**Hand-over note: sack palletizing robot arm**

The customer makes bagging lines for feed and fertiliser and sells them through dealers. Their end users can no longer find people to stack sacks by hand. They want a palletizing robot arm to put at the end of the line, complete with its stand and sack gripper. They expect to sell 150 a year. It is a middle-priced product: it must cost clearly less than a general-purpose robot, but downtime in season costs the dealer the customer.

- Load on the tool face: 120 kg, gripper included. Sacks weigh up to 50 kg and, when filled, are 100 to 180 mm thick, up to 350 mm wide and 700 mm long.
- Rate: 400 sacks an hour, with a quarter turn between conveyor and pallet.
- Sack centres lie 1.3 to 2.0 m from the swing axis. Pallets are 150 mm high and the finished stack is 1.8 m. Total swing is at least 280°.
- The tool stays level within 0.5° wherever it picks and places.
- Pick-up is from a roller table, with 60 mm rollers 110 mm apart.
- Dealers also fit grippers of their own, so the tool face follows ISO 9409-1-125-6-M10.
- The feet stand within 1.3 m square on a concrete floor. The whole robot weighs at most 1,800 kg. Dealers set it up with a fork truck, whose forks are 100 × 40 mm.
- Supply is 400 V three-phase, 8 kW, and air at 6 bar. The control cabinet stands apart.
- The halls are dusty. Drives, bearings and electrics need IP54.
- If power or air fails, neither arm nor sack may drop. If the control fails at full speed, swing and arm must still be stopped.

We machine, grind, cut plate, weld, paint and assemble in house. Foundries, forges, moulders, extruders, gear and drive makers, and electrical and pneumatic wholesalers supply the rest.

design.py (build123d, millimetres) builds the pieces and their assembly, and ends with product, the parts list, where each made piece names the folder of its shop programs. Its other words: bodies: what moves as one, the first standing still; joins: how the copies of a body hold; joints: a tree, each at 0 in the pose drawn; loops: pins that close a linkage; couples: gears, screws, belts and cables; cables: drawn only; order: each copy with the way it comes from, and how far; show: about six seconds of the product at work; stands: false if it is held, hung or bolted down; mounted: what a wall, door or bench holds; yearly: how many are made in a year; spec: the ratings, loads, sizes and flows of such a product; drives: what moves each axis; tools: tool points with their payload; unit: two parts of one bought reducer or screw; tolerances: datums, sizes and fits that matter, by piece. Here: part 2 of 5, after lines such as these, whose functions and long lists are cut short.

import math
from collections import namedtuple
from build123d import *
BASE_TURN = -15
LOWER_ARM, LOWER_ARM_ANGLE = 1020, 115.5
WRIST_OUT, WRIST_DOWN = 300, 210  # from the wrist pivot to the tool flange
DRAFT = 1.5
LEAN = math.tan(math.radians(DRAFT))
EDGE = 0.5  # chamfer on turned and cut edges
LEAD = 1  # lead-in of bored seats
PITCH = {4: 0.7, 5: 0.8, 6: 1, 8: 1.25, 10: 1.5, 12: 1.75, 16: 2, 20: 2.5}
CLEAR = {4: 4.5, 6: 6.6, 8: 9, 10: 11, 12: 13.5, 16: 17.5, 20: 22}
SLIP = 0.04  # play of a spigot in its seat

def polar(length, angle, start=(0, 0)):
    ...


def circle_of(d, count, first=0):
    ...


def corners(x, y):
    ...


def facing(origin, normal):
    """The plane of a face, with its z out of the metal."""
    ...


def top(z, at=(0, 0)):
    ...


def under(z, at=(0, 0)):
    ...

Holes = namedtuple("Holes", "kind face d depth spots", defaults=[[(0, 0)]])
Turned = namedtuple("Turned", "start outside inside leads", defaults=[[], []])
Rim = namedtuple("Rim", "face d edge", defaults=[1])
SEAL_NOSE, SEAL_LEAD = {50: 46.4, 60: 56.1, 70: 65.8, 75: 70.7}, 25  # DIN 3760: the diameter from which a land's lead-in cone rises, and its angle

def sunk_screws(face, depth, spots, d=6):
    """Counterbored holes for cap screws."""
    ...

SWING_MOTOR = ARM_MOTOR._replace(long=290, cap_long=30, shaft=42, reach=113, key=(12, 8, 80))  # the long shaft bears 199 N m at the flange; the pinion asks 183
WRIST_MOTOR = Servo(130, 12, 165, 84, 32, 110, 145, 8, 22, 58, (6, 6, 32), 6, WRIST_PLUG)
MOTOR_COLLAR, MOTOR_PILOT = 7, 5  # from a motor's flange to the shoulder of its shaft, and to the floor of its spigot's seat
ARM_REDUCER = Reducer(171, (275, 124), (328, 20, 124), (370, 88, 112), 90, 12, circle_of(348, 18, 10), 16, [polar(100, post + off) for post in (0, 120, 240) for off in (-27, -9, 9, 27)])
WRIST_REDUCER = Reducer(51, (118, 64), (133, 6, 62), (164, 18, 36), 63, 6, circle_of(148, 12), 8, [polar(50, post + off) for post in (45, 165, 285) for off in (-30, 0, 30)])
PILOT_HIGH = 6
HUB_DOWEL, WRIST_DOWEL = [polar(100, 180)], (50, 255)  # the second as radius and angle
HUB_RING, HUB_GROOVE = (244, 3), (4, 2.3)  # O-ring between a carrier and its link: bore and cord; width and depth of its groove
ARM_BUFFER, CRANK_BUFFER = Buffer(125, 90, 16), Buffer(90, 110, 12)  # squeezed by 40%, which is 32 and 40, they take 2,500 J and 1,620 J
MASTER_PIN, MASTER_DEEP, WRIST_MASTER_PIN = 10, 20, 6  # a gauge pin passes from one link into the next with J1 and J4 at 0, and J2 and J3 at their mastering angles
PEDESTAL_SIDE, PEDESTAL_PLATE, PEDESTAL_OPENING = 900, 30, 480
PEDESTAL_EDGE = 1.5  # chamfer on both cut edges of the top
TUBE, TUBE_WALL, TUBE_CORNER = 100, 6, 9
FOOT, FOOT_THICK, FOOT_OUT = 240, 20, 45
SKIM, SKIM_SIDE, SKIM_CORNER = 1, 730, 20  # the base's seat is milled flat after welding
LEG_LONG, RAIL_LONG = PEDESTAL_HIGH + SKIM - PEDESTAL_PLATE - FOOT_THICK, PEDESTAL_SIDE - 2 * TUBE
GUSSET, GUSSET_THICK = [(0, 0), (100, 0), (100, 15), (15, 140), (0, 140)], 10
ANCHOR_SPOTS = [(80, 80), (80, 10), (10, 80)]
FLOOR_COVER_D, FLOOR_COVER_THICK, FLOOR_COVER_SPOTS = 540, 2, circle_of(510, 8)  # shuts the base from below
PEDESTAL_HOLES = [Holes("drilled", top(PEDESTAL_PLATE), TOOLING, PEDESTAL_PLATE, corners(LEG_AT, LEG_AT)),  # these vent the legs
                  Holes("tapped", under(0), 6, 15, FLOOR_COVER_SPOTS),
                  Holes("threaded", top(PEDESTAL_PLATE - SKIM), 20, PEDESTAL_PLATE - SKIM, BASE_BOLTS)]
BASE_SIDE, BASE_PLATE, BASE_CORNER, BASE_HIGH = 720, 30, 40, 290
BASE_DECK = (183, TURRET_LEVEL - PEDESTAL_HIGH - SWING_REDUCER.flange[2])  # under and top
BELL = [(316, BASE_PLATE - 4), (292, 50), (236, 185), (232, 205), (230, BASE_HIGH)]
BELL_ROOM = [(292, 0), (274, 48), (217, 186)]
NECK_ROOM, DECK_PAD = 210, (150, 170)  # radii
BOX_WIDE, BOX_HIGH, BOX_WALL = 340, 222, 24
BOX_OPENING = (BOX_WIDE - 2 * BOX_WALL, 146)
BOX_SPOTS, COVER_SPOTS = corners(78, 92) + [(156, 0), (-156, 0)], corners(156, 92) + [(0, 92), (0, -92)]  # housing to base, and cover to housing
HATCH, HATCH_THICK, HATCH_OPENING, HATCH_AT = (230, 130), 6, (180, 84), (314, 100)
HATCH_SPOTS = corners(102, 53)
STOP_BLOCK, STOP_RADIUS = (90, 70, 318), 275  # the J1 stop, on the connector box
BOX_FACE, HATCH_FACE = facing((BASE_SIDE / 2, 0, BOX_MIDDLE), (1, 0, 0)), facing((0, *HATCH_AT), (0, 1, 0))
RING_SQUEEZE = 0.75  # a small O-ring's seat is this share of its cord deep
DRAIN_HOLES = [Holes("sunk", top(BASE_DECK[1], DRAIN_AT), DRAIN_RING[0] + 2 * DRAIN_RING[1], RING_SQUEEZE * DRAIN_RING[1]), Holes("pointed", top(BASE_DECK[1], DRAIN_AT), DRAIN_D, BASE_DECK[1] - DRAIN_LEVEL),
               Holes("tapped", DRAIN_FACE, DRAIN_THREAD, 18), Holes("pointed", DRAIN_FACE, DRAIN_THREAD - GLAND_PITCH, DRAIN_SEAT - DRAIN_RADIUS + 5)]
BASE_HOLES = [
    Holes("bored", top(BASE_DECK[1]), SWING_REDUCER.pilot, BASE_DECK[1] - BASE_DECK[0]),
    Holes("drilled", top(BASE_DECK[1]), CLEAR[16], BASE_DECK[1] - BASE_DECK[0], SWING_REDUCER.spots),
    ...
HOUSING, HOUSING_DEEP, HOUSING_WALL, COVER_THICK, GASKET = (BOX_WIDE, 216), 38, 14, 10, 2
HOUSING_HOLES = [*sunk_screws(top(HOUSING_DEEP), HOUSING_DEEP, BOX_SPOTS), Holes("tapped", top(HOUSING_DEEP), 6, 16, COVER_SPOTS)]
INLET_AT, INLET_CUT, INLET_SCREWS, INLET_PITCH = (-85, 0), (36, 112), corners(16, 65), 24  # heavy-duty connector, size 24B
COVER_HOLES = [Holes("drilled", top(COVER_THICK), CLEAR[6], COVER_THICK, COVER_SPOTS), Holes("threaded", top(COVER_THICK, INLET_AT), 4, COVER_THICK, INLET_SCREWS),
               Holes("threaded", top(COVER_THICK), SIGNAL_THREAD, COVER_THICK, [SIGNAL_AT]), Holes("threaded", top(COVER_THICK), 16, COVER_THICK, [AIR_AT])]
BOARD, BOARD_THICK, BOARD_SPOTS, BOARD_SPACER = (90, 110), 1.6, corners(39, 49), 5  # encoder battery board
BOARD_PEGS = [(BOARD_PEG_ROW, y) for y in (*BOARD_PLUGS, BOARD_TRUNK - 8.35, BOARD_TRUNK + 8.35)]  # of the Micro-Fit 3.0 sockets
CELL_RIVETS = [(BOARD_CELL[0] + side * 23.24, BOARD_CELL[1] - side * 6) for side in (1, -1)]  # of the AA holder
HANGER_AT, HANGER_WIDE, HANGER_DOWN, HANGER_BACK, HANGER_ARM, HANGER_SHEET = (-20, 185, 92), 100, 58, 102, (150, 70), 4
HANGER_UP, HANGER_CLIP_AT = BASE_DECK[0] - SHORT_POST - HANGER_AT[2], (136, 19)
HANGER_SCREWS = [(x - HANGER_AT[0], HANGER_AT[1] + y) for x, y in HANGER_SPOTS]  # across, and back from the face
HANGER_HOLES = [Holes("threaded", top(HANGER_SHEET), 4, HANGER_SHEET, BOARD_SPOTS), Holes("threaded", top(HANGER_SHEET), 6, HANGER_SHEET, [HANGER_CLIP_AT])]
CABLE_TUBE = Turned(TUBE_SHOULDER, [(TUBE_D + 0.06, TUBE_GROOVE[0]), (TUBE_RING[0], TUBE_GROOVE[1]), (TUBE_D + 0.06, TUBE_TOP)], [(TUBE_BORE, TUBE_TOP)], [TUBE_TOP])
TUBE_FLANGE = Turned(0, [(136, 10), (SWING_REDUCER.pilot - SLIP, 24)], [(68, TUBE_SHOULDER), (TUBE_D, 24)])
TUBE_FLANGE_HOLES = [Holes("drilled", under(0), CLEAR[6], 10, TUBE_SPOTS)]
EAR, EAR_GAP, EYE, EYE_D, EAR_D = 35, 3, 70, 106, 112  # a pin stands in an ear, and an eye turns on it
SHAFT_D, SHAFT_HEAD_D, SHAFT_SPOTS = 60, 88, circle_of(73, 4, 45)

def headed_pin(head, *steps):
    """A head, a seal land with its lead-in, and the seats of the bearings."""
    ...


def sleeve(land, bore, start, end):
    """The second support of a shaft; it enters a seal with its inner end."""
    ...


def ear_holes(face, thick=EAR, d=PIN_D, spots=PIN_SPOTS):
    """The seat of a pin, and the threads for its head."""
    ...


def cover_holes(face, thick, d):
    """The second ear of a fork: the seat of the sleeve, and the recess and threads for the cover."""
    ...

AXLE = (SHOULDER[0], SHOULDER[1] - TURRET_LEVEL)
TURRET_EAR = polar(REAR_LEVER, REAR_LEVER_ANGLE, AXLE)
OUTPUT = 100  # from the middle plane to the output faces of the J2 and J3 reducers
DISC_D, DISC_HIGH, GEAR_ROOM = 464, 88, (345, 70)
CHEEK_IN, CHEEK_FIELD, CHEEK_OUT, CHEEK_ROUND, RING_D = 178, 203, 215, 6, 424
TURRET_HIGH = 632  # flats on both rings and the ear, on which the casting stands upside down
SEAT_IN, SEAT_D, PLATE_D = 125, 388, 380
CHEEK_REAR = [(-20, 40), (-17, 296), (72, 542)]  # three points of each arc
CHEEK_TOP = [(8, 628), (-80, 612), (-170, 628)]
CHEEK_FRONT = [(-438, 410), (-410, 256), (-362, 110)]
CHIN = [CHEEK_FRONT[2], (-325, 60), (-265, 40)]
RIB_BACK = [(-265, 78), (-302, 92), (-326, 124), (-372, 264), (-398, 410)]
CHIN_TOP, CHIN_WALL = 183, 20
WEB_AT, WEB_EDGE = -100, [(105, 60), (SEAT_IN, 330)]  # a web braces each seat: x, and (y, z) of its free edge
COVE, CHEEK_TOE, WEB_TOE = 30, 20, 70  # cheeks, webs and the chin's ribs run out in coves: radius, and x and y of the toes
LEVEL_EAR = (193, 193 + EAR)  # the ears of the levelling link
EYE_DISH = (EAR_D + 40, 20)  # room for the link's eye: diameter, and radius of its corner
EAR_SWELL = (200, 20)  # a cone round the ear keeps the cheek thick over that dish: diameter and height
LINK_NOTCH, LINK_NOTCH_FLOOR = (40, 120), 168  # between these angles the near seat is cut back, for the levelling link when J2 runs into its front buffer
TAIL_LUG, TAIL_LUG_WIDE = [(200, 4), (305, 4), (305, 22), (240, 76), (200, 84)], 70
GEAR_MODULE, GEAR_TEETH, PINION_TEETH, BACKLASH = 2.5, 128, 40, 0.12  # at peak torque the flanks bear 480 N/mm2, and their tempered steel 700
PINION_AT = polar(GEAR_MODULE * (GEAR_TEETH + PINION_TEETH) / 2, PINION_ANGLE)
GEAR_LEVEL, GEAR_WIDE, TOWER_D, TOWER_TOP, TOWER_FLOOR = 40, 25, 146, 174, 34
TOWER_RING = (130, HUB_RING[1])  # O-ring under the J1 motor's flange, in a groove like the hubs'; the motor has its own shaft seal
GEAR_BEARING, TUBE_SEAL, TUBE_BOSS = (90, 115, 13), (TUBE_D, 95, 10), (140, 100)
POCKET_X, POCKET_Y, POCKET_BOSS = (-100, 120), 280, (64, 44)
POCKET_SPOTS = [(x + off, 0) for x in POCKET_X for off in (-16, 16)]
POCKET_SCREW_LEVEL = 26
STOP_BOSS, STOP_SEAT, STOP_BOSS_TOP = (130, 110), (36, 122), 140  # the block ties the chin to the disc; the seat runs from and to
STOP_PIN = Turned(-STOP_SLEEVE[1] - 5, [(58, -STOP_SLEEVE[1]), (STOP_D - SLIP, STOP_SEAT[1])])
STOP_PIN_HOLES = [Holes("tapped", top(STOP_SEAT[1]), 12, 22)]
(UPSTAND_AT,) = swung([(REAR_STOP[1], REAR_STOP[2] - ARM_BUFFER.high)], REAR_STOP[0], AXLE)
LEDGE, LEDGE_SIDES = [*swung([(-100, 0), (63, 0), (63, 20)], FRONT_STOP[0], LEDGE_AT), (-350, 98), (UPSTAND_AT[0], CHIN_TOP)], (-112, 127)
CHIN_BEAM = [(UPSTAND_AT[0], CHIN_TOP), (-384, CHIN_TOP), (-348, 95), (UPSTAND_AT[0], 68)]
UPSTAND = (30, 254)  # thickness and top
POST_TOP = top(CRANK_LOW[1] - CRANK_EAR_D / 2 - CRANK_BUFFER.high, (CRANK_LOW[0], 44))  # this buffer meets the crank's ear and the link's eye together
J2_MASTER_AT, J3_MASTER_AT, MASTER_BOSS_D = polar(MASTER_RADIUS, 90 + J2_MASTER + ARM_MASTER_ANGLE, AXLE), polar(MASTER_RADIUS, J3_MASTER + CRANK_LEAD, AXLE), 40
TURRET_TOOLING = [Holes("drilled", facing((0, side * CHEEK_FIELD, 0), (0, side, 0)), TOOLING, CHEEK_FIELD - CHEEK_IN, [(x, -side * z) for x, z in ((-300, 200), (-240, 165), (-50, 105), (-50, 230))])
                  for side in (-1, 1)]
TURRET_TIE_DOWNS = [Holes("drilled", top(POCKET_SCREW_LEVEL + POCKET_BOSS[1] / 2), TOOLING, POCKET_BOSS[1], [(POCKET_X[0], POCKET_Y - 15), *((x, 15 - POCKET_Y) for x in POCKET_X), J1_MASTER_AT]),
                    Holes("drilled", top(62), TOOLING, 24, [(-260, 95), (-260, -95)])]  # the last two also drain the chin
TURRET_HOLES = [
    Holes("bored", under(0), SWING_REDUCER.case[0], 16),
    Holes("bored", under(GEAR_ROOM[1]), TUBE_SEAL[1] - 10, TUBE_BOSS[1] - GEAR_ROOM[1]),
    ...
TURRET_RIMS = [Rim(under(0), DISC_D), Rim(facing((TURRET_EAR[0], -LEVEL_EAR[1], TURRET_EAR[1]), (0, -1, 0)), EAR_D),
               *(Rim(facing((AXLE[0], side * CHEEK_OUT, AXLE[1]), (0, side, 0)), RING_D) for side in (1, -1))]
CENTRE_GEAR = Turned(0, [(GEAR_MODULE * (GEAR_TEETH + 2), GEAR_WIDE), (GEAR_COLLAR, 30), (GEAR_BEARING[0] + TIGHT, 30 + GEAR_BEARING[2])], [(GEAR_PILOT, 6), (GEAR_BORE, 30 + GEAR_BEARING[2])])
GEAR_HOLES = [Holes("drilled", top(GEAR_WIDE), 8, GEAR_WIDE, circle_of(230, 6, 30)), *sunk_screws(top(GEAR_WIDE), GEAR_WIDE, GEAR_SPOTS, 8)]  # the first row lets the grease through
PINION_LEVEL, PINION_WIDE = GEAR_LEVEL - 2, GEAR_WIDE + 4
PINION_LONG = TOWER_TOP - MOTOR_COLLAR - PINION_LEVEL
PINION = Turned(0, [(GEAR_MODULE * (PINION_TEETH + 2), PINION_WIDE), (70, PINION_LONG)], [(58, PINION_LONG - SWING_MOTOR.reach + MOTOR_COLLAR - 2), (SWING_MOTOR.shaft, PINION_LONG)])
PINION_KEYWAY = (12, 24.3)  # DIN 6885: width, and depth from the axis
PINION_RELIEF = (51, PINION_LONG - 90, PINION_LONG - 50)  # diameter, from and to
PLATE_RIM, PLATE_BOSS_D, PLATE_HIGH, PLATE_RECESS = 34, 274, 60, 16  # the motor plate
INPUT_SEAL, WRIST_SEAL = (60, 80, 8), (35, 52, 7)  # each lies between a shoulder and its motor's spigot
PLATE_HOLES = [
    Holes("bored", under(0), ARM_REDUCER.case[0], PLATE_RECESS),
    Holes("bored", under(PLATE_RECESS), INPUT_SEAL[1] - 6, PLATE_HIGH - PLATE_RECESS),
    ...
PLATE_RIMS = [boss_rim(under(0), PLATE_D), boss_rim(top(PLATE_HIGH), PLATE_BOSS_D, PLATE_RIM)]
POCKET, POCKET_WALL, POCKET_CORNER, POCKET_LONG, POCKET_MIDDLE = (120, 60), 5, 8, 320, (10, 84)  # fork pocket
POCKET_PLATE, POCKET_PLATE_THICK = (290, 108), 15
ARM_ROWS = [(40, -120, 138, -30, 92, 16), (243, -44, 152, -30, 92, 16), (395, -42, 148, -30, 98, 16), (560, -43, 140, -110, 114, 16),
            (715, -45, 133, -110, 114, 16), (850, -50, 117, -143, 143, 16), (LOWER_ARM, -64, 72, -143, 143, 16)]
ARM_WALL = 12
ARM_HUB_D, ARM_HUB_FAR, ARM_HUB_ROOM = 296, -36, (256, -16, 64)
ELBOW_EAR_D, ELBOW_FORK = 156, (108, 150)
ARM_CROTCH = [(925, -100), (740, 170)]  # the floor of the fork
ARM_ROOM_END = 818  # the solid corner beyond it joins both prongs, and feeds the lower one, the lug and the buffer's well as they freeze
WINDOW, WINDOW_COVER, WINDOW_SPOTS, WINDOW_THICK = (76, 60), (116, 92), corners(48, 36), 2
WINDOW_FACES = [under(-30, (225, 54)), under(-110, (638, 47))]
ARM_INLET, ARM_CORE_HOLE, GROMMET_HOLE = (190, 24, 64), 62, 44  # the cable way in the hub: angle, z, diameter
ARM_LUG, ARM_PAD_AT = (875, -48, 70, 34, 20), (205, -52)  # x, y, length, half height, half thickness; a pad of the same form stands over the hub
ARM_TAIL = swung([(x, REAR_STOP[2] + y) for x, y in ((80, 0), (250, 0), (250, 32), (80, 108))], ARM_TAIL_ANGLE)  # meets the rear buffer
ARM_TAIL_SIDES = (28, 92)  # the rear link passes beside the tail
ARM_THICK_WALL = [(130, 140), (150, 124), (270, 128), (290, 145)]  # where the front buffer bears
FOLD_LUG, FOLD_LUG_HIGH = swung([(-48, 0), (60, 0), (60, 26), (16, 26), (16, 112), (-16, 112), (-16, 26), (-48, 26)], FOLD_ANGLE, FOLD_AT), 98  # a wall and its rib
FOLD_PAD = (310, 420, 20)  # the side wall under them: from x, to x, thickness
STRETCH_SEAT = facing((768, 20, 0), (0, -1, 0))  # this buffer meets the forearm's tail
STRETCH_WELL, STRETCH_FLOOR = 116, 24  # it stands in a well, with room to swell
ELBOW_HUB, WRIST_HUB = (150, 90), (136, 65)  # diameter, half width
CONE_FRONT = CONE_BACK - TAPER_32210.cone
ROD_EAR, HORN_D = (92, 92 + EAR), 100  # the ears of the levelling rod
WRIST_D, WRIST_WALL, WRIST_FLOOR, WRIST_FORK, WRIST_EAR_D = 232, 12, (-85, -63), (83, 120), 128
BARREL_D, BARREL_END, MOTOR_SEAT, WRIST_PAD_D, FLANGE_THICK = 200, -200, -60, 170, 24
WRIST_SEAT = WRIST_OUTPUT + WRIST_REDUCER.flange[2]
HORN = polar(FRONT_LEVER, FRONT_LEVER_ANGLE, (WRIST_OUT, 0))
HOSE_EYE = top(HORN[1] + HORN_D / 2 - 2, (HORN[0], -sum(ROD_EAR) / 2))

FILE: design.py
WRIST_GREASE = [facing((*polar(BARREL_D / 2, a), -104), (*polar(1, a), 0)) for a in (20, -20)]  # fill and vent
J4_MASTER_ANGLE, J4_MASTER_LEVEL = 90 - BASE_TURN, 17  # in the rim of the tool flange
WRIST_CLIP = Plane((185, WRIST_D / 2, -14), x_dir=(-1, 0, 0), z_dir=(0, 1, 0))
WRIST_HOLES = [
    Holes("bored", under(BARREL_END), WRIST_REDUCER.flange[0] + 4, WRIST_SEAT - BARREL_END),
    Holes("bored", under(WRIST_SEAT), WRIST_REDUCER.case[0], 32),
    Holes("tapped", under(WRIST_SEAT), 6, 15, WRIST_REDUCER.case_spots),
    Holes("bored", top(MOTOR_SEAT), WRIST_SEAL[1] - 6, 30),
    Holes("bored", top(MOTOR_SEAT - MOTOR_PILOT), WRIST_SEAL[1], WRIST_SEAL[2] + LEAD),
    Holes("bored", top(MOTOR_SEAT), WRIST_MOTOR.spigot, MOTOR_PILOT),
    Holes("reamed", facing((0, BARREL_D / 2, J4_MASTER_LEVEL - WRIST_DOWN), (0, 1, 0)), WRIST_MASTER_PIN, 17),
    Holes("threaded", WRIST_CLIP, 6, WRIST_WALL),
    Holes("tapped", top(MOTOR_SEAT), 8, 16, circle_of(WRIST_MOTOR.circle, 4, 45)),
    *cover_holes(facing((WRIST_OUT, -WRIST_FORK[1], 0), (0, -1, 0)), WRIST_FORK[1] - WRIST_FORK[0], SHAFT_D),
    *ear_holes(facing((WRIST_OUT, WRIST_FORK[1], 0), (0, 1, 0)), WRIST_FORK[1] - WRIST_FORK[0], SHAFT_D, SHAFT_SPOTS),
    *ear_holes(facing((HORN[0], -ROD_EAR[0], HORN[1]), (0, 1, 0))),
    *(hole for face in WRIST_GREASE for hole in (Holes("tapped", face, 8, 12), Holes("drilled", face, 5, 39))),
    Holes("tapped", HOSE_EYE, 10, 16.5)]
WRIST_RIMS = [Rim(under(BARREL_END), BARREL_D), *(Rim(facing((WRIST_OUT, side * WRIST_FORK[1], 0), (0, side, 0)), WRIST_EAR_D, EDGE) for side in (1, -1))]
WRIST_PAD_RIM, HORN_RIM = Rim(top(MOTOR_SEAT), WRIST_PAD_D, 1.5), Rim(facing((HORN[0], -ROD_EAR[0], HORN[1]), (0, 1, 0)), HORN_D, 1.5)
WRIST_SHAFT = headed_pin(SHAFT_HEAD_D, (SHAFT_D, WRIST_FORK[1] - WRIST_HUB[1] + CONE_FRONT), (50, 2 * WRIST_FORK[1] - 10))
WRIST_SLEEVE = sleeve(SHAFT_D, 50, WRIST_HUB[1] - CONE_FRONT, WRIST_FORK[1] - 9)
TOOL_PILOT = 80
TOOL_FLANGE = Turned(0, [(160, FLANGE_THICK)], [(TOOL_PILOT, 8), (WRIST_REDUCER.pilot, FLANGE_THICK)])  # ISO 9409-1-125-6-M10, with four more threads and a second pin hole
TOOL_SPOTS, TOOL_PINS = circle_of(125, 6), circle_of(125, 2, 90)
J4_DRAIN_AT, J4_DRAIN_D, J4_DRAIN_RING, J4_DRAIN_SEAT = polar(52, 135), 6, (8, 2), (15, 5)  # J4's grease leaves through carrier and flange; the plug is reached through the adapter
TOOL_FLANGE_HOLES = [*sunk_screws(under(0), FLANGE_THICK, WRIST_REDUCER.spots, WRIST_REDUCER.screw), Holes("threaded", under(0), 10, FLANGE_THICK, TOOL_SPOTS + [polar(62.5, a) for a in (30, 150, 210, 330)]),
                     Holes("dowel", under(0), 10, 11, TOOL_PINS), Holes("dowel", top(FLANGE_THICK), 8, 9, [polar(*WRIST_DOWEL)]),
                     Holes("dowel", facing((*polar(TOOL_FLANGE.outside[0][0] / 2, J4_MASTER_ANGLE), J4_MASTER_LEVEL), (*polar(1, J4_MASTER_ANGLE), 0)), WRIST_MASTER_PIN, 8)]
J4_DRAIN_HOLES = [Holes("threaded", under(0, J4_DRAIN_AT), 8, FLANGE_THICK), Holes("sunk", under(0, J4_DRAIN_AT), *J4_DRAIN_SEAT),
                  Holes("sunk", top(FLANGE_THICK, J4_DRAIN_AT), J4_DRAIN_RING[0] + 2 * J4_DRAIN_RING[1], RING_SQUEEZE * J4_DRAIN_RING[1])]

# ---------------------------------------------------------------- gripper: origin on the tool flange, y along the sack
ADAPTER_LONG = 70
ADAPTER = Turned(-ADAPTER_LONG, [(158, 18 - ADAPTER_LONG), (88, -14), (158, 0), (TOOL_PILOT - SLIP, PILOT_HIGH)], [(60, PILOT_HIGH)])
ADAPTER_SPOTS = [polar(62.5, a) for a in (30, 150, 210, 330)]
ADAPTER_HOLES = [Holes("drilled", top(0), CLEAR[10], 14, TOOL_SPOTS), Holes("reamed", top(0), 10, 14, TOOL_PINS[:1]), Holes("drilled", top(0), J4_DRAIN_SEAT[0], 14, [J4_DRAIN_AT]),
                 Holes("drilled", under(-ADAPTER_LONG), 18, 18, TOOL_SPOTS), Holes("dowel", under(-ADAPTER_LONG), 10, 11, TOOL_PINS), Holes("threaded", under(-ADAPTER_LONG), 12, 18, ADAPTER_SPOTS)]
TOP_PLATE, TOP_PLATE_THICK = (400, 250), 15
BEAM, BEAM_LONG, BEAM_AT = (40, 60), 540, 180  # profile with four slots of 8
BEAM_LEVEL = -ADAPTER_LONG - TOP_PLATE_THICK - BEAM[1] / 2
BEAM_SLOT = [(4.1, 0), (4.1, -4.5), (8, -4.5), (8, -9), (4.5, -12.2)]  # half a slot, down from the face
BEAM_CORES, BEAM_VOID = [(0, 10.5), (0, -10.5)], (14, 19, 7, 17)
BEAM_HOLES = [Holes("tapped", face, 8, 24, BEAM_CORES) for face in (top(BEAM_LONG / 2), under(-BEAM_LONG / 2))]
BEAM_SPOTS = corners(BEAM_AT, 75) + [(BEAM_AT, 0), (-BEAM_AT, 0)]
PRESS_BODY, PRESS_STROKE, PRESS_OUT, PRESS_SPOTS = (48, 112, 162), 125, 15, corners(14, 20)  # it clamps sacks 80 to 205 thick
VALVE, VALVE_AT, VALVE_SPOTS = (35, 67, 22), 125, [(0, 22), (0, -22)]
VALVE_INLET = (-27, 22)  # x of the inlet's tee, and y of its mouths
AIR_BLOCK, AIR_BLOCK_AT, AIR_BLOCK_SPOTS = (70, 26, 22), 106, [(29, 8), (-29, -8)]  # non-return valve and pressure switch
AIR_INLET, AIR_SWITCH = (12, 36), (-12, 52)  # x and z of the elbow on it, and of the switch's top
AIR_MOUTH = facing((AIR_INLET[0], 0, AIR_INLET[1]), (*polar(1, -40), 0)).offset(20)
SENSOR_BOX, SENSOR_BOX_AT, SENSOR_BOX_SPOTS = (190, 30, 22), -104, [(87, 0), (-87, 0)]
SENSOR_SOCKETS, DECK_EYE = [15 * (k - 4.5) for k in range(10)], (-80, -62)
TOP_PLATE_HOLES = [Holes("drilled", top(TOP_PLATE_THICK), CLEAR[8], TOP_PLATE_THICK, BEAM_SPOTS), Holes("drilled", top(TOP_PLATE_THICK), CLEAR[12], TOP_PLATE_THICK, ADAPTER_SPOTS),
                   Holes("countersunk", top(TOP_PLATE_THICK), CLEAR[8], TOP_PLATE_THICK, PRESS_SPOTS),
                   Holes("threaded", top(TOP_PLATE_THICK), 4, TOP_PLATE_THICK, [(side * VALVE_AT, y) for side in (1, -1) for x, y in VALVE_SPOTS]
                         + [(x, SENSOR_BOX_AT) for x, y in SENSOR_BOX_SPOTS] + [(x, AIR_BLOCK_AT + y) for x, y in AIR_BLOCK_SPOTS]),
                   Holes("threaded", top(TOP_PLATE_THICK), 10, TOP_PLATE_THICK, [DECK_EYE]), Holes("reamed", top(TOP_PLATE_THICK), 10, TOP_PLATE_THICK, TOOL_PINS)]
BLOCK_HIGH, BLOCK_BOLTS, BLOCK_FOOT, BLOCK_SET_SCREW = 36.5, 105, (140, 38, 15), 17.5  # UCP205
JAW_X, JAW_Z = 110, BEAM_LEVEL - BEAM[1] / 2 - BLOCK_HIGH
END_BAR_AT = (BEAM_LONG + BEAM[0]) / 2
END_BAR_SPOTS = [(side * BEAM_AT, y) for side in (1, -1) for x, y in BEAM_CORES]
END_BAR_POCKET, END_BAR_POCKET_FACE = (290, 24, 32), under(-BEAM[0] / 2, (0, 12))  # keeps the gripper at 62 kg
END_BAR_HOLES = [*sunk_screws(top(BEAM[0] / 2), BEAM[0], END_BAR_SPOTS, 8),
                 Holes("tapped", facing((0, -BEAM[1] / 2, 0), (0, -1, 0)), 10, 22, [(side * JAW_X + off * BLOCK_BOLTS / 2, 0) for side in (1, -1) for off in (1, -1)])]
JAW_SHAFT_D, JAW_SHAFT_LONG, JAW_KEY, JAW_KEYSEAT, JAW_KEYWAY = 25, 630, (8, 7), 4, (8, 15.8)  # DIN 6885
JAW_SHAFT_GROUND = JAW_SHAFT_D - SLIP
JAW_PLATE, LEVER_PLATE, SWING_ARM_AT, LEVER_AT = 20, 15, 220, 170
# Lever and swing arms are welded to hubs, whose keys are as long as they: at the cylinder's 266 N m the keyways bear 99 and 85 N/mm2, at work 75 and 64
JAW_HUB_D, JAW_HUB_OUT, LEVER_HUB_LONG, SWING_HUB_LONG, HUB_SCREW_AT, WELD_PLAY = 42, 7, 80, 50, 10, 0.4
LEVER_HUB, SWING_ARM_HUB = (Turned(0, [(JAW_HUB_D, long)], [(JAW_SHAFT_D, long)]) for long in (LEVER_HUB_LONG, SWING_HUB_LONG))
JAW_HUB_HOLES = [Holes("threaded", facing((-JAW_HUB_D / 2, 0, HUB_SCREW_AT), (-1, 0, 0)), 8, 10)]
JAW_ARMS = [(piece, z - thick / 2, z + thick / 2 + JAW_HUB_OUT - long, long)  # where on the shaft each plate and its hub begin, and the hub's length
            for piece, z, thick, long in (("Jaw lever", LEVER_AT, LEVER_PLATE, LEVER_HUB_LONG), *(("Swing arm", side * SWING_ARM_AT, JAW_PLATE, SWING_HUB_LONG) for side in (1, -1)))]
LEVER, LEVER_ANGLE, JAW_BOSS, LEVER_END = 148, 74, 58, 32
Clevis = namedtuple("Clevis", "pin gap wide high throat long groove clip")
REAR_CLEVIS = Clevis(16, 40, 70, 32, 21, 32, 12, (23, 1.3))  # ISO 15552 MP2; the pins take DIN 6799 clips
ROD_CLEVIS = Clevis(16, 16, 32, 32, 32, 64, 12, (23, 1.3))  # ISO 8140, M16 x 1.5
CLEVIS_SPACER = 14
LEVER_TIP = polar(LEVER, LEVER_ANGLE)
BAR, BAR_LONG, BAR_AT = 25, 820, (95, -138)  # the finger bar, from the jaw's shaft
# The swing arms bow round the sack and hold the bars from outside: 374 stay free between the screws' heads, and 378 between the arms at 180 above the fingers
SWING_ARM_OUT, SWING_ARM_IN = [(16, 21), (88, -42), (146, -158)], [(84, BAR_AT[1] + BAR / 2 + 1), (52, -66), (-10, -26)]
SWING_ARM_HOLES = [Holes("tapped", facing((BAR_AT[0] + BAR / 2, BAR_AT[1], JAW_PLATE / 2), (-1, 0, 0)), 10, 19)]
LEVER_HOLES = [Holes("reamed", top(LEVER_PLATE, LEVER_TIP), ROD_CLEVIS.pin, LEVER_PLATE)]
FINGER_D, FINGER_DOWN, FINGER_IN, FINGER_BEND, FINGER_TIP, FINGERS, FINGER_PITCH = 16, 160, 175, 30, 2, 8, 110
FINGER_ROW = [(k - (FINGERS - 1) / 2) * FINGER_PITCH for k in range(FINGERS)]
BAR_HOLES = [Holes("drilled", facing((0, BAR / 2, 0), (0, 1, 0)), FINGER_D + 0.25, BAR, [(0, z) for z in FINGER_ROW]),
             Holes("drilled", facing((-BAR / 2, 0, 0), (-1, 0, 0)), CLEAR[10], BAR, [(0, SWING_ARM_AT), (0, -SWING_ARM_AT)])]
STRAP, STRAP_DOWN = (4, 25), 100
BAR_CORNER = 1  # bar and strap are of round-cornered stock, which spares the sacks
CYLINDER_BORE, CYLINDER_STROKE = 63, 100  # ISO 15552; it holds a jaw with 266 N m, and a sack swung at full reach and speed asks 202
CYLINDER_SIDE, CYLINDER_LONG, CYLINDER_TAIL, CYLINDER_NOSE = 75, 221, REAR_CLEVIS.long, 45 + ROD_CLEVIS.long
CYLINDER_SPAN = CYLINDER_TAIL + CYLINDER_LONG + CYLINDER_NOSE + CYLINDER_STROKE  # pin to pin, jaws shut
BRACKET_EYE = (JAW_X + LEVER_TIP[0] - CYLINDER_SPAN + BEAM_AT, JAW_Z + LEVER_TIP[1] - BEAM_LEVEL)  # from the beam's middle
# The bracket is a steel web, welded to a foot with a screw on each side of it: at the cylinder's 1,870 N it bears 50 N/mm2 at the weld and 100 in the knee
BRACKET_THICK, BRACKET_END, BRACKET_KNEE, BRACKET_CORNER = 10, 32, 44, 12
BRACKET_FOOT, BRACKET_SPOTS = (BEAM[1], 62), [(0, 19), (0, -19)]
BRACKET_ROOT = (-BEAM[0] / 2 - BRACKET_THICK, 25)  # x, and half the height
BRACKET_HOLES = [Holes("reamed", top(BRACKET_THICK, BRACKET_EYE), REAR_CLEVIS.pin, BRACKET_THICK)]
PRESS_PLATE, PRESS_SHEET, PRESS_LIP, PRESS_BEND = (180, 290), 3, 28, 4


# ================================================================ features that several pieces share
def profile(start, steps, bore=False, leads=()):
    """The corners (diameter, z) of a row of cylinders, with their sharp edges broken, and cones where they enter a seal."""
    way, points, z0 = 1 if bore else -1, [], start
    for k, (d, z1) in enumerate(steps):
        for neighbour, z, inward in ((k - 1, z0, 1), (k + 1, z1, -1)):
            if 0 <= neighbour < len(steps) and (steps[neighbour][0] - d) * way <= 4 * EDGE:
                points.append((d, z))
            else:
                nose, angle = (SEAL_NOSE[round(d)], SEAL_LEAD) if z in leads else (d + 2 * way * EDGE, 45)
                points += [(nose, z), (d, z + inward * abs(d - nose) / 2 / math.tan(math.radians(angle)))][::inward]
        z0 = z1
    return points


def outline(points, plane=Plane.XY, corner=0):
    """A closed polygon, drawn anticlockwise, with rounded corners."""
    area = sum(a[0] * b[1] - b[0] * a[1] for a, b in zip(points, [*points[1:], points[0]]))
    with BuildSketch(plane) as sketch:
        Polygon(*(points if area > 0 else points[::-1]), align=None)
        if corner:
            fillet(sketch.vertices(), corner)
    return sketch.sketch


def half_section(piece):
    inside = profile(piece.start, piece.inside, bore=True) or [(0, piece.start), (0, piece.outside[-1][1])]
    if inside[-1][1] < piece.outside[-1][1]:  # a blind bore has a flat floor
        inside[-2:] = [piece.inside[-1], (0, piece.inside[-1][1]), (0, piece.outside[-1][1])]
    return outline([(d / 2, z) for d, z in profile(piece.start, piece.outside, leads=piece.leads) + inside[::-1]], Plane.XZ)


def hole_section(holes):
    r, deep = holes.d / 2, -holes.depth
    if holes.kind == "tapped":  # the tap drill goes two pitches further
        core, floor = r - PITCH[holes.d] / 2, deep - 2 * PITCH[holes.d]
        side = [(r, 1), (r, deep), (core, deep), (core, floor)]
    elif holes.kind in ("bored", "countersunk"):
        lead = LEAD if holes.kind == "bored" else r
        side = [(r + lead, 0), (r, -lead), (r, deep)]
    else:
        side = [(r, 0), (r, deep)]
    return outline([(0, side[0][1]), *side, (0, side[-1][1] - 0.6 * r * (holes.kind == "pointed"))], Plane.XZ)


def drill(rows):
    """Cuts rows of holes into the part that is being built."""
    for holes in rows:
        tool = Solid.revolve(hole_section(holes).face(), 360, Axis.Z)
        add([holes.face.location * Pos(*spot) * tool for spot in holes.spots], mode=Mode.SUBTRACT)


def break_rims(rims):
    """Chamfers the rims of machined bosses; each cut runs out into the air beside the boss."""
    for face, d, edge in rims:
        corner = outline([(d / 2 - edge, 0), (d / 2 + 0.2, 0), (d / 2 + 0.2, -edge - 0.2)], Plane.XZ)
        add(face.location * Solid.revolve(corner.face(), 360, Axis.Z), mode=Mode.SUBTRACT)


def boss(at, d, z0, z1, parting=0, plane=Plane.XY, mode=Mode.ADD):
    """A round cast boss, with draft both ways from the parting."""
    parting = min(max(parting, z0), z1)
    side = [(d / 2 - abs(z - parting) * LEAN, z) for z in sorted({z0, parting, z1})]
    add(plane.location * Pos(*at) * Solid.revolve(outline([(0, z0), *side, (0, z1)], Plane.XZ).face(), 360, Axis.Z), mode=mode)


def cast_pad(rim, high, stock):
    """A round pad whose rim no cutter reaches: its chamfer is cast, and runs on through the machining allowance."""
    face, d, edge = rim
    side = [(0, -high), (d / 2, -high), (d / 2, -edge), (d / 2 - edge - stock, stock), (0, stock)]
    add(face.location * Solid.revolve(outline(side, Plane.XZ).face(), 360, Axis.Z))


def hub_groove(face, bore=HUB_RING[0]):
    with BuildSketch(face) as groove:
        Circle(bore / 2 + HUB_GROOVE[0])
        Circle(bore / 2, mode=Mode.SUBTRACT)
    extrude(groove.sketch, -HUB_GROOVE[1], mode=Mode.SUBTRACT)


def blend(body, radius):
    """Rounds the inside corners that the last feature made."""
    fillet(body.edges(Select.NEW), radius)


def recess(mouth, depth, taper):
    """A cast recess under a level face, with its floor rounded."""
    with BuildPart(mode=Mode.PRIVATE) as hollow:
        extrude(mouth if mouth.normal_at().Z < 0 else -mouth, depth, taper=taper)
        fillet(hollow.edges().group_by(Axis.Z)[0], 3)
    return hollow.solid()


def box_section(row, wall=0, parting=0):
    """The section of a cast beam, widest at the parting; with a wall, the room inside it."""
    x, y0, y1, z0, z1, corner = row
    y0, y1, z0, z1 = y0 + wall, y1 - wall, z0 + wall, z1 - wall
    low, high = (parting - z0) * LEAN, (z1 - parting) * LEAN
    with BuildSketch(Plane.YZ.offset(x)) as section:
        Polygon((y0, parting), (y0 + low, z0), (y1 - low, z0), (y1, parting), (y1 - high, z1), (y0 + high, z1), align=None)
        fillet([v for v in section.vertices() if abs(v.Y - parting) > 1], max(corner - wall, 4))
    return section.sketch


def row_at(rows, x):
    a, b = next((a, b) for a, b in zip(rows, rows[1:]) if a[0] <= x <= b[0])
    return tuple(p + (q - p) * (x - a[0]) / (b[0] - a[0]) for p, q in zip(a, b))


def lever_outline(a, a_d, b, b_d, plane=Plane.XY):
    """Two round ends and the tangents between them."""
    heading = math.degrees(math.atan2(b[1] - a[1], b[0] - a[0]))
    turn = math.degrees(math.acos((a_d - b_d) / 2 / math.dist(a, b)))
    with BuildSketch(plane) as sketch:
        with BuildLine():
            big = ThreePointArc(*(polar(a_d / 2, heading + t, a) for t in (turn, 180, -turn)))
            small = ThreePointArc(*(polar(b_d / 2, heading + t, b) for t in (-turn, 0, turn)))
            Line(big @ 1, small @ 0)
            Line(small @ 1, big @ 0)
        make_face()
    return sketch.sketch


def round_bar(d, z0, z1, at=(0, 0), plane=Plane.XY, mode=Mode.ADD):
    add(plane.location * Pos(*at, z0) * Solid.make_cylinder(d / 2, z1 - z0), mode=mode)


def turned(piece, holes=()):
    with BuildPart() as part:
        revolve(half_section(piece), Axis.Z)
        drill(holes)
    return part.part


def box_tube(wide, high, wall, corner, long):
    with BuildPart() as tube:
        with BuildSketch():
            RectangleRounded(wide, high, corner)
            RectangleRounded(wide - 2 * wall, high - 2 * wall, corner - wall, mode=Mode.SUBTRACT)
        extrude(amount=long / 2, both=True)
    return tube.part


def plate_outline(size, corner, hole=0, spots=(), opening=None):
    with BuildSketch() as sketch:
        RectangleRounded(*size, corner)
        if spots:
            with Locations(*spots):
                Circle(hole / 2, mode=Mode.SUBTRACT)
        if opening:
            RectangleRounded(*opening, corner, mode=Mode.SUBTRACT)
    return sketch.sketch


def plate(blank, thick, holes=(), edge=0):
    with BuildPart() as part:
        extrude(blank, thick, dir=(0, 0, 1))
        if edge:
            chamfer([side for face in part.faces().filter_by(Plane.XY) for side in face.outer_wire().edges()], edge)
        drill(holes)
    return part.part


def keyway(size, z0, z1, angle=0):
    with Locations(Rot(0, 0, angle) * Pos(0, 0, z0)):
        Box(size[1], size[0], z1 - z0, align=(Align.MIN, Align.CENTER, Align.MIN), mode=Mode.SUBTRACT)


def tooth_gaps(teeth):
    """The gaps of an involute spur gear of 20 degrees; a tooth stands on +x."""
    pitch = GEAR_MODULE * teeth / 2
    base = pitch * math.cos(math.radians(20))
    involute = lambda r: math.tan(math.acos(min(base / r, 1))) - math.acos(min(base / r, 1))
    half = lambda r: math.degrees(math.pi / teeth / 2 + BACKLASH / 2 / pitch + involute(r) - involute(pitch))
    radii = (pitch - 1.25 * GEAR_MODULE, pitch, pitch + 1.1 * GEAR_MODULE)
    with BuildSketch() as gap:
        with BuildLine():
            right, left = (ThreePointArc(*[polar(r, side * half(r)) for r in radii]) for side in (-1, 1))
            Line(right @ 1, left @ 1)
            Line(left @ 0, right @ 0)
        make_face()
    return [Rot(0, 0, 360 * (k + 0.5) / teeth) * gap.face() for k in range(teeth)]


# ================================================================ pedestal
def pedestal_top_blank():
    return plate_outline((PEDESTAL_SIDE + 20, PEDESTAL_SIDE + 20), 15, PEDESTAL_OPENING, [(0, 0)])


def make_pedestal_top():
    with BuildPart() as part:
        add(plate(pedestal_top_blank(), PEDESTAL_PLATE, edge=PEDESTAL_EDGE))
        with BuildSketch(top(PEDESTAL_PLATE)):
            RectangleRounded(SKIM_SIDE, SKIM_SIDE, SKIM_CORNER)
        extrude(amount=-SKIM, mode=Mode.SUBTRACT)
        drill(PEDESTAL_HOLES)
    return part.part


def floor_cover_blank(opening=0):
    with BuildSketch() as sketch:
        Circle(FLOOR_COVER_D / 2)
        with Locations(*FLOOR_COVER_SPOTS):
            Circle(CLEAR[6] / 2, mode=Mode.SUBTRACT)
        if opening:
            Circle(opening / 2, mode=Mode.SUBTRACT)
    return sketch.sketch


def make_floor_cover():
    return plate(floor_cover_blank(), FLOOR_COVER_THICK)


def make_floor_gasket():
    return plate(floor_cover_blank(PEDESTAL_OPENING), GASKET)


def make_pedestal_leg():
    return box_tube(TUBE, TUBE, TUBE_WALL, TUBE_CORNER, LEG_LONG)


def make_pedestal_rail():
    return box_tube(TUBE, TUBE, TUBE_WALL, TUBE_CORNER, RAIL_LONG)


def make_pedestal_foot():
    return plate(plate_outline((FOOT, FOOT), 15, CLEAR[20], [*ANCHOR_SPOTS, (-FOOT_OUT, -FOOT_OUT)]), FOOT_THICK)  # the last hole vents the leg


def make_pedestal_gusset():
    return plate(outline(GUSSET), GUSSET_THICK)


# ================================================================ base
def base_body(stock=0):
    """The outside of the base, with stock on the faces that are machined."""
    with BuildPart() as body:
        with BuildSketch() as foot:
            RectangleRounded(BASE_SIDE, BASE_SIDE, BASE_CORNER)
        extrude(amount=BASE_PLATE, taper=DRAFT)
        if stock:
            extrude(foot.sketch, -stock, taper=DRAFT)
        with BuildSketch(Plane.XZ) as bell:
            add(outline([(0, BELL[0][1]), *BELL, (0, BASE_HIGH)]))
            fillet(bell.vertices().filter_by_position(Axis.Y, BASE_PLATE, BASE_HIGH - 1), 50)
        revolve(axis=Axis.Z)
        blend(body, 20)
        for wide, high, plane, out in ((BOX_WIDE, BOX_HIGH, Plane.YZ, BASE_SIDE / 2), (HATCH[0] + 4, HATCH_AT[1] + HATCH[1] / 2 + 2, Plane.XZ, -HATCH_AT[0])):
            with BuildSketch(plane) as tunnel:  # the connector box and the boss of the hatch
                Trapezoid(wide + high * LEAN, high, 90 - DRAFT, align=(Align.CENTER, Align.MIN))
                fillet(tunnel.vertices().group_by(Axis.Y)[-1], 10)
            extrude(amount=out)
        with BuildSketch(Plane.XY.offset(BOX_HIGH - 10)):
            with Locations((BELL[-1][0] + 5, 0)):
                RectangleRounded(*STOP_BLOCK[:2], 10, align=(Align.MIN, Align.CENTER))
        extrude(amount=STOP_BLOCK[2] - BOX_HIGH + 10, taper=2 * DRAFT)
        blend(body, 4)
        extrude(Pos(BELL[-1][0] + 6, 0, BOX_HIGH - 10) * plate_outline((30, 40), 3), BASE_HIGH - BOX_HIGH + 6, taper=DRAFT)  # web from the stop to the neck
        deck = BASE_DECK[1]
        revolve(outline([(0, deck + stock), (DECK_PAD[1] - stock, deck + stock), (DECK_PAD[1] + 8, deck - 8), (NECK_ROOM - 8, deck - 8), (NECK_ROOM - 2, deck), (NECK_ROOM, BASE_HIGH), (0, BASE_HIGH)], Plane.XZ),
                Axis.Z, mode=Mode.SUBTRACT)
    return body.part


def base_room(stock=0, past=0):
    """The room under the deck, open below, at the connector box and at the hatch."""
    with BuildPart() as room:
        pad = BASE_DECK[0] - stock
        revolve(outline([(0, -past - 1), (BELL_ROOM[0][0], -past - 1), *BELL_ROOM, (DECK_PAD[0] + 3, BELL_ROOM[-1][1]), (DECK_PAD[0] - stock, pad), (0, pad)], Plane.XZ), Axis.Z)
        for face, size, deep in ((BOX_FACE, BOX_OPENING, 200), (HATCH_FACE, HATCH_OPENING, 110)):
            with BuildSketch(face.offset(past)):
                RectangleRounded(*size, 12)
            extrude(amount=-deep - past)
    return room.part


def make_base():
    with BuildPart() as base:
        add(base_body())
        add(base_room(), mode=Mode.SUBTRACT)
        drill(BASE_HOLES + DRAIN_HOLES)
    return base.part

def housing_body(stock=0):
    with BuildPart() as body:
        for amount in filter(None, (HOUSING_DEEP + stock, -stock)):
            extrude(plate_outline(HOUSING, 12), amount, taper=DRAFT)
            extrude(plate_outline([size - 2 * HOUSING_WALL for size in HOUSING], 8), amount, taper=-DRAFT, mode=Mode.SUBTRACT)
        for spot in BOX_SPOTS + COVER_SPOTS:
            boss(spot, 24, -stock, HOUSING_DEEP + stock)
    return body.part


def make_connector_housing():
    with BuildPart() as housing:
        add(housing_body())
        drill(HOUSING_HOLES)
    return housing.part


def connector_cover_blank():
    with BuildSketch() as blank:
        RectangleRounded(*HOUSING, 12)
        with Locations(INLET_AT):
            RectangleRounded(*INLET_CUT, 5, mode=Mode.SUBTRACT)
    return blank.sketch


def make_connector_cover():
    return plate(connector_cover_blank(), COVER_THICK, COVER_HOLES, EDGE)


def make_box_gasket():
    return plate(plate_outline(HOUSING, 12, CLEAR[6], BOX_SPOTS + COVER_SPOTS, BOX_OPENING), GASKET)


def hatch_blank():
    return plate_outline(HATCH, 12, CLEAR[6], HATCH_SPOTS)


def make_battery_hatch():
    return plate(hatch_blank(), HATCH_THICK)


def make_hatch_gasket():
    return plate(plate_outline(HATCH, 12, CLEAR[6], HATCH_SPOTS, HATCH_OPENING), GASKET)


def make_battery_board():
    return plate(plate_outline(BOARD, 3, 4.3, BOARD_SPOTS), BOARD_THICK, [Holes("drilled", top(BOARD_THICK), d, BOARD_THICK, spots) for d, spots in ((2.65, CELL_RIVETS), (3, BOARD_PEGS))])


def board_bracket_outline(up):
    """The face of the bracket with its arm, up to a height."""
    half, (reach, wide) = HANGER_WIDE / 2, HANGER_ARM
    with BuildSketch() as face:
        add(outline([(-half, up), (-half, -HANGER_DOWN), (half, -HANGER_DOWN), (half, -wide / 2), (reach, -wide / 2), (reach, wide / 2), (half, wide / 2), (half, up)]))
        fillet(face.vertices().sort_by(Axis.Y)[:-2], 5)
    return face.sketch


def make_board_bracket():
    bend = HANGER_UP - 2 * HANGER_SHEET  # the inside radius is the thickness
    with BuildPart() as bracket:
        extrude(board_bracket_outline(bend), HANGER_SHEET)
        revolve(bracket.faces().sort_by(Axis.Y)[-1], Axis((0, bend, 2 * HANGER_SHEET), (1, 0, 0)), 90)
        extrude(bracket.faces().sort_by(Axis.Z)[-1], HANGER_BACK - 2 * HANGER_SHEET)
        drill([*HANGER_HOLES, *(Holes("drilled", facing((x, HANGER_UP, z), (0, 1, 0)), CLEAR[6], HANGER_SHEET) for x, z in HANGER_SCREWS)])
    return bracket.part


def make_cable_tube():
    return turned(CABLE_TUBE)


def make_tube_flange():
    return turned(TUBE_FLANGE, TUBE_FLANGE_HOLES)


# ================================================================ turret
def cheek_outline(plane, ear):
    with BuildSketch(plane) as cheek:
        with BuildLine():
            if ear:
                ThreePointArc(*CHEEK_REAR)
                Line(CHEEK_REAR[2], CHEEK_TOP[0])
                ThreePointArc(*CHEEK_TOP)
                Line(CHEEK_TOP[2], CHEEK_FRONT[0])
            else:
                Polyline(CHEEK_REAR[0], (CHEEK_REAR[0][0] - 16, AXLE[1] + 10), CHEEK_FRONT[0])
            ThreePointArc(*CHEEK_FRONT)
            ThreePointArc(*CHIN)
            Line(CHIN[2], CHEEK_REAR[0])
        make_face()
        with Locations((CHEEK_TOE, DISC_HIGH)):
            Rectangle(CHEEK_TOE - WEB_AT, DISC_HIGH - CHEEK_REAR[0][1], align=Align.MAX)
        fillet(cheek.vertices().sort_by_distance((CHEEK_REAR[0][0], DISC_HIGH))[0], COVE)
    return cheek.sketch


def web_outline(side):
    foot, low = WEB_EDGE[0]
    with BuildSketch(Plane.YZ.offset(WEB_AT)) as web:
        for edge in (WEB_EDGE, [(WEB_TOE, low), (WEB_TOE, DISC_HIGH)]):
            add(outline([(side * y, z) for y, z in ((CHEEK_FIELD, low), *edge, (CHEEK_FIELD, edge[1][1]))]))
        fillet(web.vertices().sort_by_distance((side * foot, DISC_HIGH))[0], COVE)
    return web.sketch


def ear_swell():
    """The near cheek rises in a cone to the levelling link's ear."""
    foot, crown = EAR_SWELL[0] / 2, CHEEK_FIELD + EAR_SWELL[1]
    side = outline([(0, CHEEK_IN), (foot, CHEEK_IN), (foot, CHEEK_FIELD), (EAR_D / 2, crown), (0, crown)], Plane.XZ)
    with BuildPart() as swell:
        extrude(cheek_outline(Plane.XZ, True), crown, dir=(0, -1, 0))
        add(Plane.XZ.location * Pos(*TURRET_EAR) * Solid.revolve(side.face(), 360, Axis.Z), mode=Mode.INTERSECT)
    return swell.part


def turret_body(stock=0):
    with BuildPart() as body:
        revolve(outline([(0, -stock), (DISC_D / 2, -stock), (DISC_D / 2, DISC_HIGH - 40), (DISC_D / 2 - 40, DISC_HIGH), (0, DISC_HIGH)], Plane.XZ), Axis.Z)
        fillet(body.edges().filter_by(GeomType.CIRCLE).sort_by(Axis.Z)[1:], 30)
        with BuildSketch(Plane.XZ) as chin:  # the chin joins the cheeks, and stands out of them as a rib
            with BuildLine():
                ThreePointArc(*CHEEK_FRONT)
                ThreePointArc(*CHIN)
                Polyline(CHIN[2], (-60, CHIN[2][1]), (-60, RIB_BACK[0][1]), RIB_BACK[0])
                ThreePointArc(*RIB_BACK[:3])
                ThreePointArc(*RIB_BACK[2:])
                Line(RIB_BACK[4], CHEEK_FRONT[0])
            make_face()
        extrude(amount=CHEEK_OUT - 2, both=True)
        fillet([edge for edge in body.edges() if abs(edge.center().Y) > CHEEK_FIELD and edge.center().X < -DISC_D / 2 - 50], 6)
        inside = [(x + CHIN_WALL, z + CHIN_WALL / 2) for x, z in (CHEEK_FRONT[1], *CHIN[:2])]
        floor = CHIN[2][1] + CHIN_WALL
        extrude(outline([(-480, CHIN_TOP), (inside[0][0] + 8, CHIN_TOP), *inside[1:], (CHIN[2][0], floor), (-DISC_D / 2 - 24, floor), (-DISC_D / 2 - 2, RIB_BACK[0][1]), (-DISC_D / 2 - 2, 450), (-480, 450)], Plane.XZ), SEAT_IN, both=True, mode=Mode.SUBTRACT)
        for side in (1, -1):
            plane = Plane.XZ.offset(side * CHEEK_IN)
            with BuildPart() as cheek:
                extrude(cheek_outline(plane, side > 0), CHEEK_FIELD - CHEEK_IN, dir=(0, -side, 0))
                if side > 0:
                    add(ear_swell())
                brow = [edge for face in cheek.faces() if abs(face.normal_at().Y) < 0.01 for edge in face.edges() if abs(edge.center().Y) > CHEEK_FIELD - 1]
                fillet([edge for edge in brow for x, y, z in [edge.center()] if x > AXLE[0] and z > DISC_HIGH and math.dist((x, z), TURRET_EAR) > EYE_D / 2], CHEEK_ROUND)
            round_bar(RING_D, *sorted((side * CHEEK_IN, side * (CHEEK_OUT + stock))), AXLE, Plane.XZ)
            round_bar(SEAT_D, *sorted((side * SEAT_IN, side * CHEEK_FIELD)), AXLE, Plane.XZ)
            extrude(web_outline(side), CHIN_WALL, dir=(1, 0, 0))
            with BuildSketch(Plane.XZ.offset(side * (POCKET_Y + stock))):
                with Locations(*[(x, POCKET_SCREW_LEVEL) for x in POCKET_X]):
                    RectangleRounded(*POCKET_BOSS, 8)
            extrude(amount=-side * (100 + stock))
        round_bar(EAR_D, LEVEL_EAR[0] - 15, LEVEL_EAR[1] + stock, TURRET_EAR, Plane.XZ)
        with BuildPart(mode=Mode.SUBTRACT) as dish:
            round_bar(EYE_DISH[0], LEVEL_EAR[0] - EAR, LEVEL_EAR[0], TURRET_EAR, Plane.XZ)
            fillet(dish.edges().sort_by(Axis.Y)[0], EYE_DISH[1])
        extrude(outline([AXLE, *(polar(RING_D, angle, AXLE) for angle in LINK_NOTCH)], Plane.XZ), LINK_NOTCH_FLOOR, dir=(0, -1, 0), mode=Mode.SUBTRACT)
        split(bisect_by=Plane.XY.offset(TURRET_HIGH), keep=Keep.BOTTOM)
        round_bar(TOWER_D, TOWER_FLOOR - 16, TOWER_TOP - 10, PINION_AT)
        with BuildSketch(Plane.XY.offset(TOWER_TOP - 22)):
            with Locations(PINION_AT):
                RectangleRounded(SWING_MOTOR.side, SWING_MOTOR.side, 14)
        extrude(amount=22 + stock)
        blend(body, 10)
        round_bar(TUBE_BOSS[0], GEAR_ROOM[1], TUBE_BOSS[1])
        blend(body, 6)
        with BuildSketch(top(STOP_SEAT[0], (10 - STOP_RADIUS, 0))):
            RectangleRounded(*STOP_BOSS, 30)
        extrude(amount=STOP_BOSS_TOP - STOP_SEAT[0])
        extrude(outline(CHIN_BEAM, Plane.XZ), SEAT_IN + 5, both=True)  # the beam carries the ledge and the upstand of the buffers
        with BuildPart():  # coves from the beam up into both ribs
            with BuildSketch(Plane.YZ):
                with Locations((0, CHIN_TOP + COVE)):
                    Rectangle(2 * SEAT_IN, COVE, align=(Align.CENTER, Align.MAX))
                    SlotOverall(2 * SEAT_IN, 2 * COVE, mode=Mode.SUBTRACT)
            extrude(amount=CHEEK_FRONT[0][0])
            extrude(chin.sketch, SEAT_IN, both=True, mode=Mode.INTERSECT)
        with BuildPart():
            extrude(outline(LEDGE, Plane.XZ.offset(-LEDGE_SIDES[0])), LEDGE_SIDES[1] - LEDGE_SIDES[0], dir=(0, 1, 0))
            with BuildSketch(top(0, (LEDGE[1][0], sum(LEDGE_SIDES) / 2))):
                RectangleRounded(200, LEDGE_SIDES[1] - LEDGE_SIDES[0] - 2, 48, align=(Align.MIN, Align.CENTER))
            extrude(amount=AXLE[1], mode=Mode.INTERSECT)
        with Locations((UPSTAND_AT[0], 0, UPSTAND[1])):
            Box(UPSTAND[0], SEAT_IN - 3, 100, align=Align.MAX)
        round_bar(CRANK_BUFFER.d, GEAR_ROOM[1] - 20 - POST_TOP.origin.Z, 0, plane=POST_TOP)
        round_bar(MASTER_BOSS_D, -CHEEK_FIELD, -CHEEK_IN, J3_MASTER_AT, Plane.XZ)
        with BuildPart() as lug:
            extrude(outline(TAIL_LUG, Plane.XZ, 8), TAIL_LUG_WIDE / 2, both=True)
            fillet(lug.edges().filter_by(Axis.Y, reverse=True), 6)
    return body.part


def turret_room(stock=0, past=0):
    """The grease room of the centre gear and its pinion."""
    with BuildPart() as room:
        round_bar(GEAR_ROOM[0], -past, GEAR_ROOM[1])
        round_bar(SWING_MOTOR.spigot + 4, TOWER_FLOOR, TOWER_TOP - 12, PINION_AT)
        round_bar(SWING_MOTOR.spigot - 2 * stock, TOWER_FLOOR, TOWER_TOP + past, PINION_AT)
        round_bar(ARM_REDUCER.case[0] - 2 * stock, -CHEEK_OUT - past, CHEEK_OUT + past, AXLE, Plane.XZ)
    return room.part


def make_turret():
    with BuildPart() as turret:
        add(turret_body())
        add(turret_room(), mode=Mode.SUBTRACT)
        drill(TURRET_TOOLING + TURRET_TIE_DOWNS + TURRET_HOLES)
        hub_groove(top(TOWER_TOP, PINION_AT), TOWER_RING[0])
        break_rims(TURRET_RIMS)
    return turret.part


def make_stop_pin():
    return turned(STOP_PIN, STOP_PIN_HOLES)


def make_centre_gear():
    with BuildPart() as gear:
        revolve(half_section(CENTRE_GEAR), Axis.Z)
        drill(GEAR_HOLES)
        extrude(tooth_gaps(GEAR_TEETH), GEAR_WIDE, dir=(0, 0, 1), mode=Mode.SUBTRACT)
    return gear.part


def make_swing_pinion():
    with BuildPart() as pinion:
        revolve(half_section(PINION), Axis.Z)
        round_bar(*PINION_RELIEF, mode=Mode.SUBTRACT)
        keyway(PINION_KEYWAY, PINION.inside[0][1], PINION_LONG)
        extrude(tooth_gaps(PINION_TEETH), PINION_WIDE, dir=(0, 0, 1), mode=Mode.SUBTRACT)
    return pinion.part


def motor_plate_body(stock=0):
    with BuildPart() as body:
        boss((0, 0), PLATE_D, -stock, PLATE_RIM)
        fillet(body.edges().filter_by(GeomType.CIRCLE).sort_by(Axis.Z)[-1], 3)
        boss((0, 0), PLATE_BOSS_D, PLATE_RIM, PLATE_HIGH + stock)
        fillet(body.edges().filter_by(GeomType.CIRCLE).filter_by_position(Axis.Z, PLATE_RIM - 0.1, PLATE_RIM + 0.1).sort_by(SortBy.RADIUS)[0], 5)
    return body.part


def make_motor_plate():
    with BuildPart() as part:
        add(motor_plate_body())
        drill(PLATE_HOLES)
        break_rims(PLATE_RIMS)
    return part.part


def make_fork_pocket():
    with BuildPart() as pocket:
        add(box_tube(*POCKET, POCKET_WALL, POCKET_CORNER, POCKET_LONG))
        chamfer(pocket.faces().filter_by(Plane.XY).edges(), EDGE)
    return pocket.part


def make_pocket_plate():
    spots = [(x - POCKET_MIDDLE[0], POCKET_SCREW_LEVEL - POCKET_PLATE[1] / 2) for x, y in POCKET_SPOTS]
    return plate(plate_outline(POCKET_PLATE, 8, CLEAR[12], spots), POCKET_PLATE_THICK)


# ================================================================ lower arm, crank and links
def lower_arm_body(stock=0):
    with BuildPart() as body:
        loft([box_section(row) for row in ARM_ROWS], ruled=True)
        boss((0, 0), ARM_HUB_D, ARM_HUB_FAR, OUTPUT + stock)
        blend(body, 5)
        boss((LOWER_ARM, 0), ELBOW_EAR_D, -ELBOW_FORK[1] - stock, ELBOW_FORK[1] + stock)
        blend(body, 5)
        for side in (1, -1):  # a rib runs out from each ear
            extrude(lever_outline((LOWER_ARM - 60, 0), 56, (LOWER_ARM - 155, 4), 22, Plane.XY.offset(side * (ELBOW_FORK[1] - 9))), side * 8, taper=20)
        with BuildSketch():  # lifting lug and pad
            with Locations(ARM_LUG[:2], ARM_PAD_AT):
                RectangleRounded(ARM_LUG[2], 2 * ARM_LUG[3], 22)
        extrude(amount=ARM_LUG[4], both=True, taper=2 * DRAFT)
        extrude(outline(ARM_TAIL, Plane.XY.offset(ARM_TAIL_SIDES[0]), 8), ARM_TAIL_SIDES[1] - ARM_TAIL_SIDES[0], taper=DRAFT)
        extrude(outline(FOLD_LUG, Plane.XY.offset(ARM_ROWS[2][3]), 6), -FOLD_LUG_HIGH, taper=DRAFT)
        round_bar(STRETCH_WELL, 0, CRANK_BUFFER.high, plane=STRETCH_SEAT, mode=Mode.SUBTRACT)
    return body.part


def elbow_gap(back=0, half=ELBOW_FORK[0]):
    """The room between the ears of the lower arm's fork."""
    floor = [(x - back, y) for x, y in ARM_CROTCH]
    with BuildPart() as gap:
        extrude(outline([*floor, (LOWER_ARM + 130, floor[1][1]), (LOWER_ARM + 130, floor[0][1])]), half, both=True)
    return gap.part


def lower_arm_room(past=0):
    """The room inside the lower arm, with its windows and cable ways."""
    with BuildPart() as room:
        loft([box_section(row, ARM_WALL) for row in (row_at(ARM_ROWS, 60), *ARM_ROWS[1:-2], row_at(ARM_ROWS, ARM_ROOM_END))], ruled=True)
        add(elbow_gap(ARM_WALL + 6, 200), mode=Mode.SUBTRACT)
        round_bar(ARM_HUB_D - 20, ARM_HUB_ROOM[2], OUTPUT, mode=Mode.SUBTRACT)
        round_bar(*ARM_HUB_ROOM)
        for face in WINDOW_FACES:
            with BuildSketch(face.offset(-ARM_WALL - 2)):
                RectangleRounded(*WINDOW, 12)
            extrude(amount=ARM_WALL + 3 + past, taper=DRAFT)
        round_bar(ARM_INLET[2], 100, ARM_HUB_D / 2 + 1 + past, plane=facing((0, 0, ARM_INLET[1]), (*polar(1, ARM_INLET[0]), 0)))
        boss((0, 0), ARM_CORE_HOLE, ARM_HUB_FAR - 1 - past, 0)
        extrude(outline(ARM_THICK_WALL), ELBOW_FORK[1], both=True, mode=Mode.SUBTRACT)
        round_bar(STRETCH_WELL + 2 * ARM_WALL, -STRETCH_FLOOR, CRANK_BUFFER.high, plane=STRETCH_SEAT, mode=Mode.SUBTRACT)
        with Locations((FOLD_PAD[0], 0, ARM_ROWS[2][3] + FOLD_PAD[2])):
            Box(FOLD_PAD[1] - FOLD_PAD[0], ARM_HUB_D, FOLD_LUG_HIGH, align=(Align.MIN, Align.CENTER, Align.MAX), mode=Mode.SUBTRACT)
    return room.part
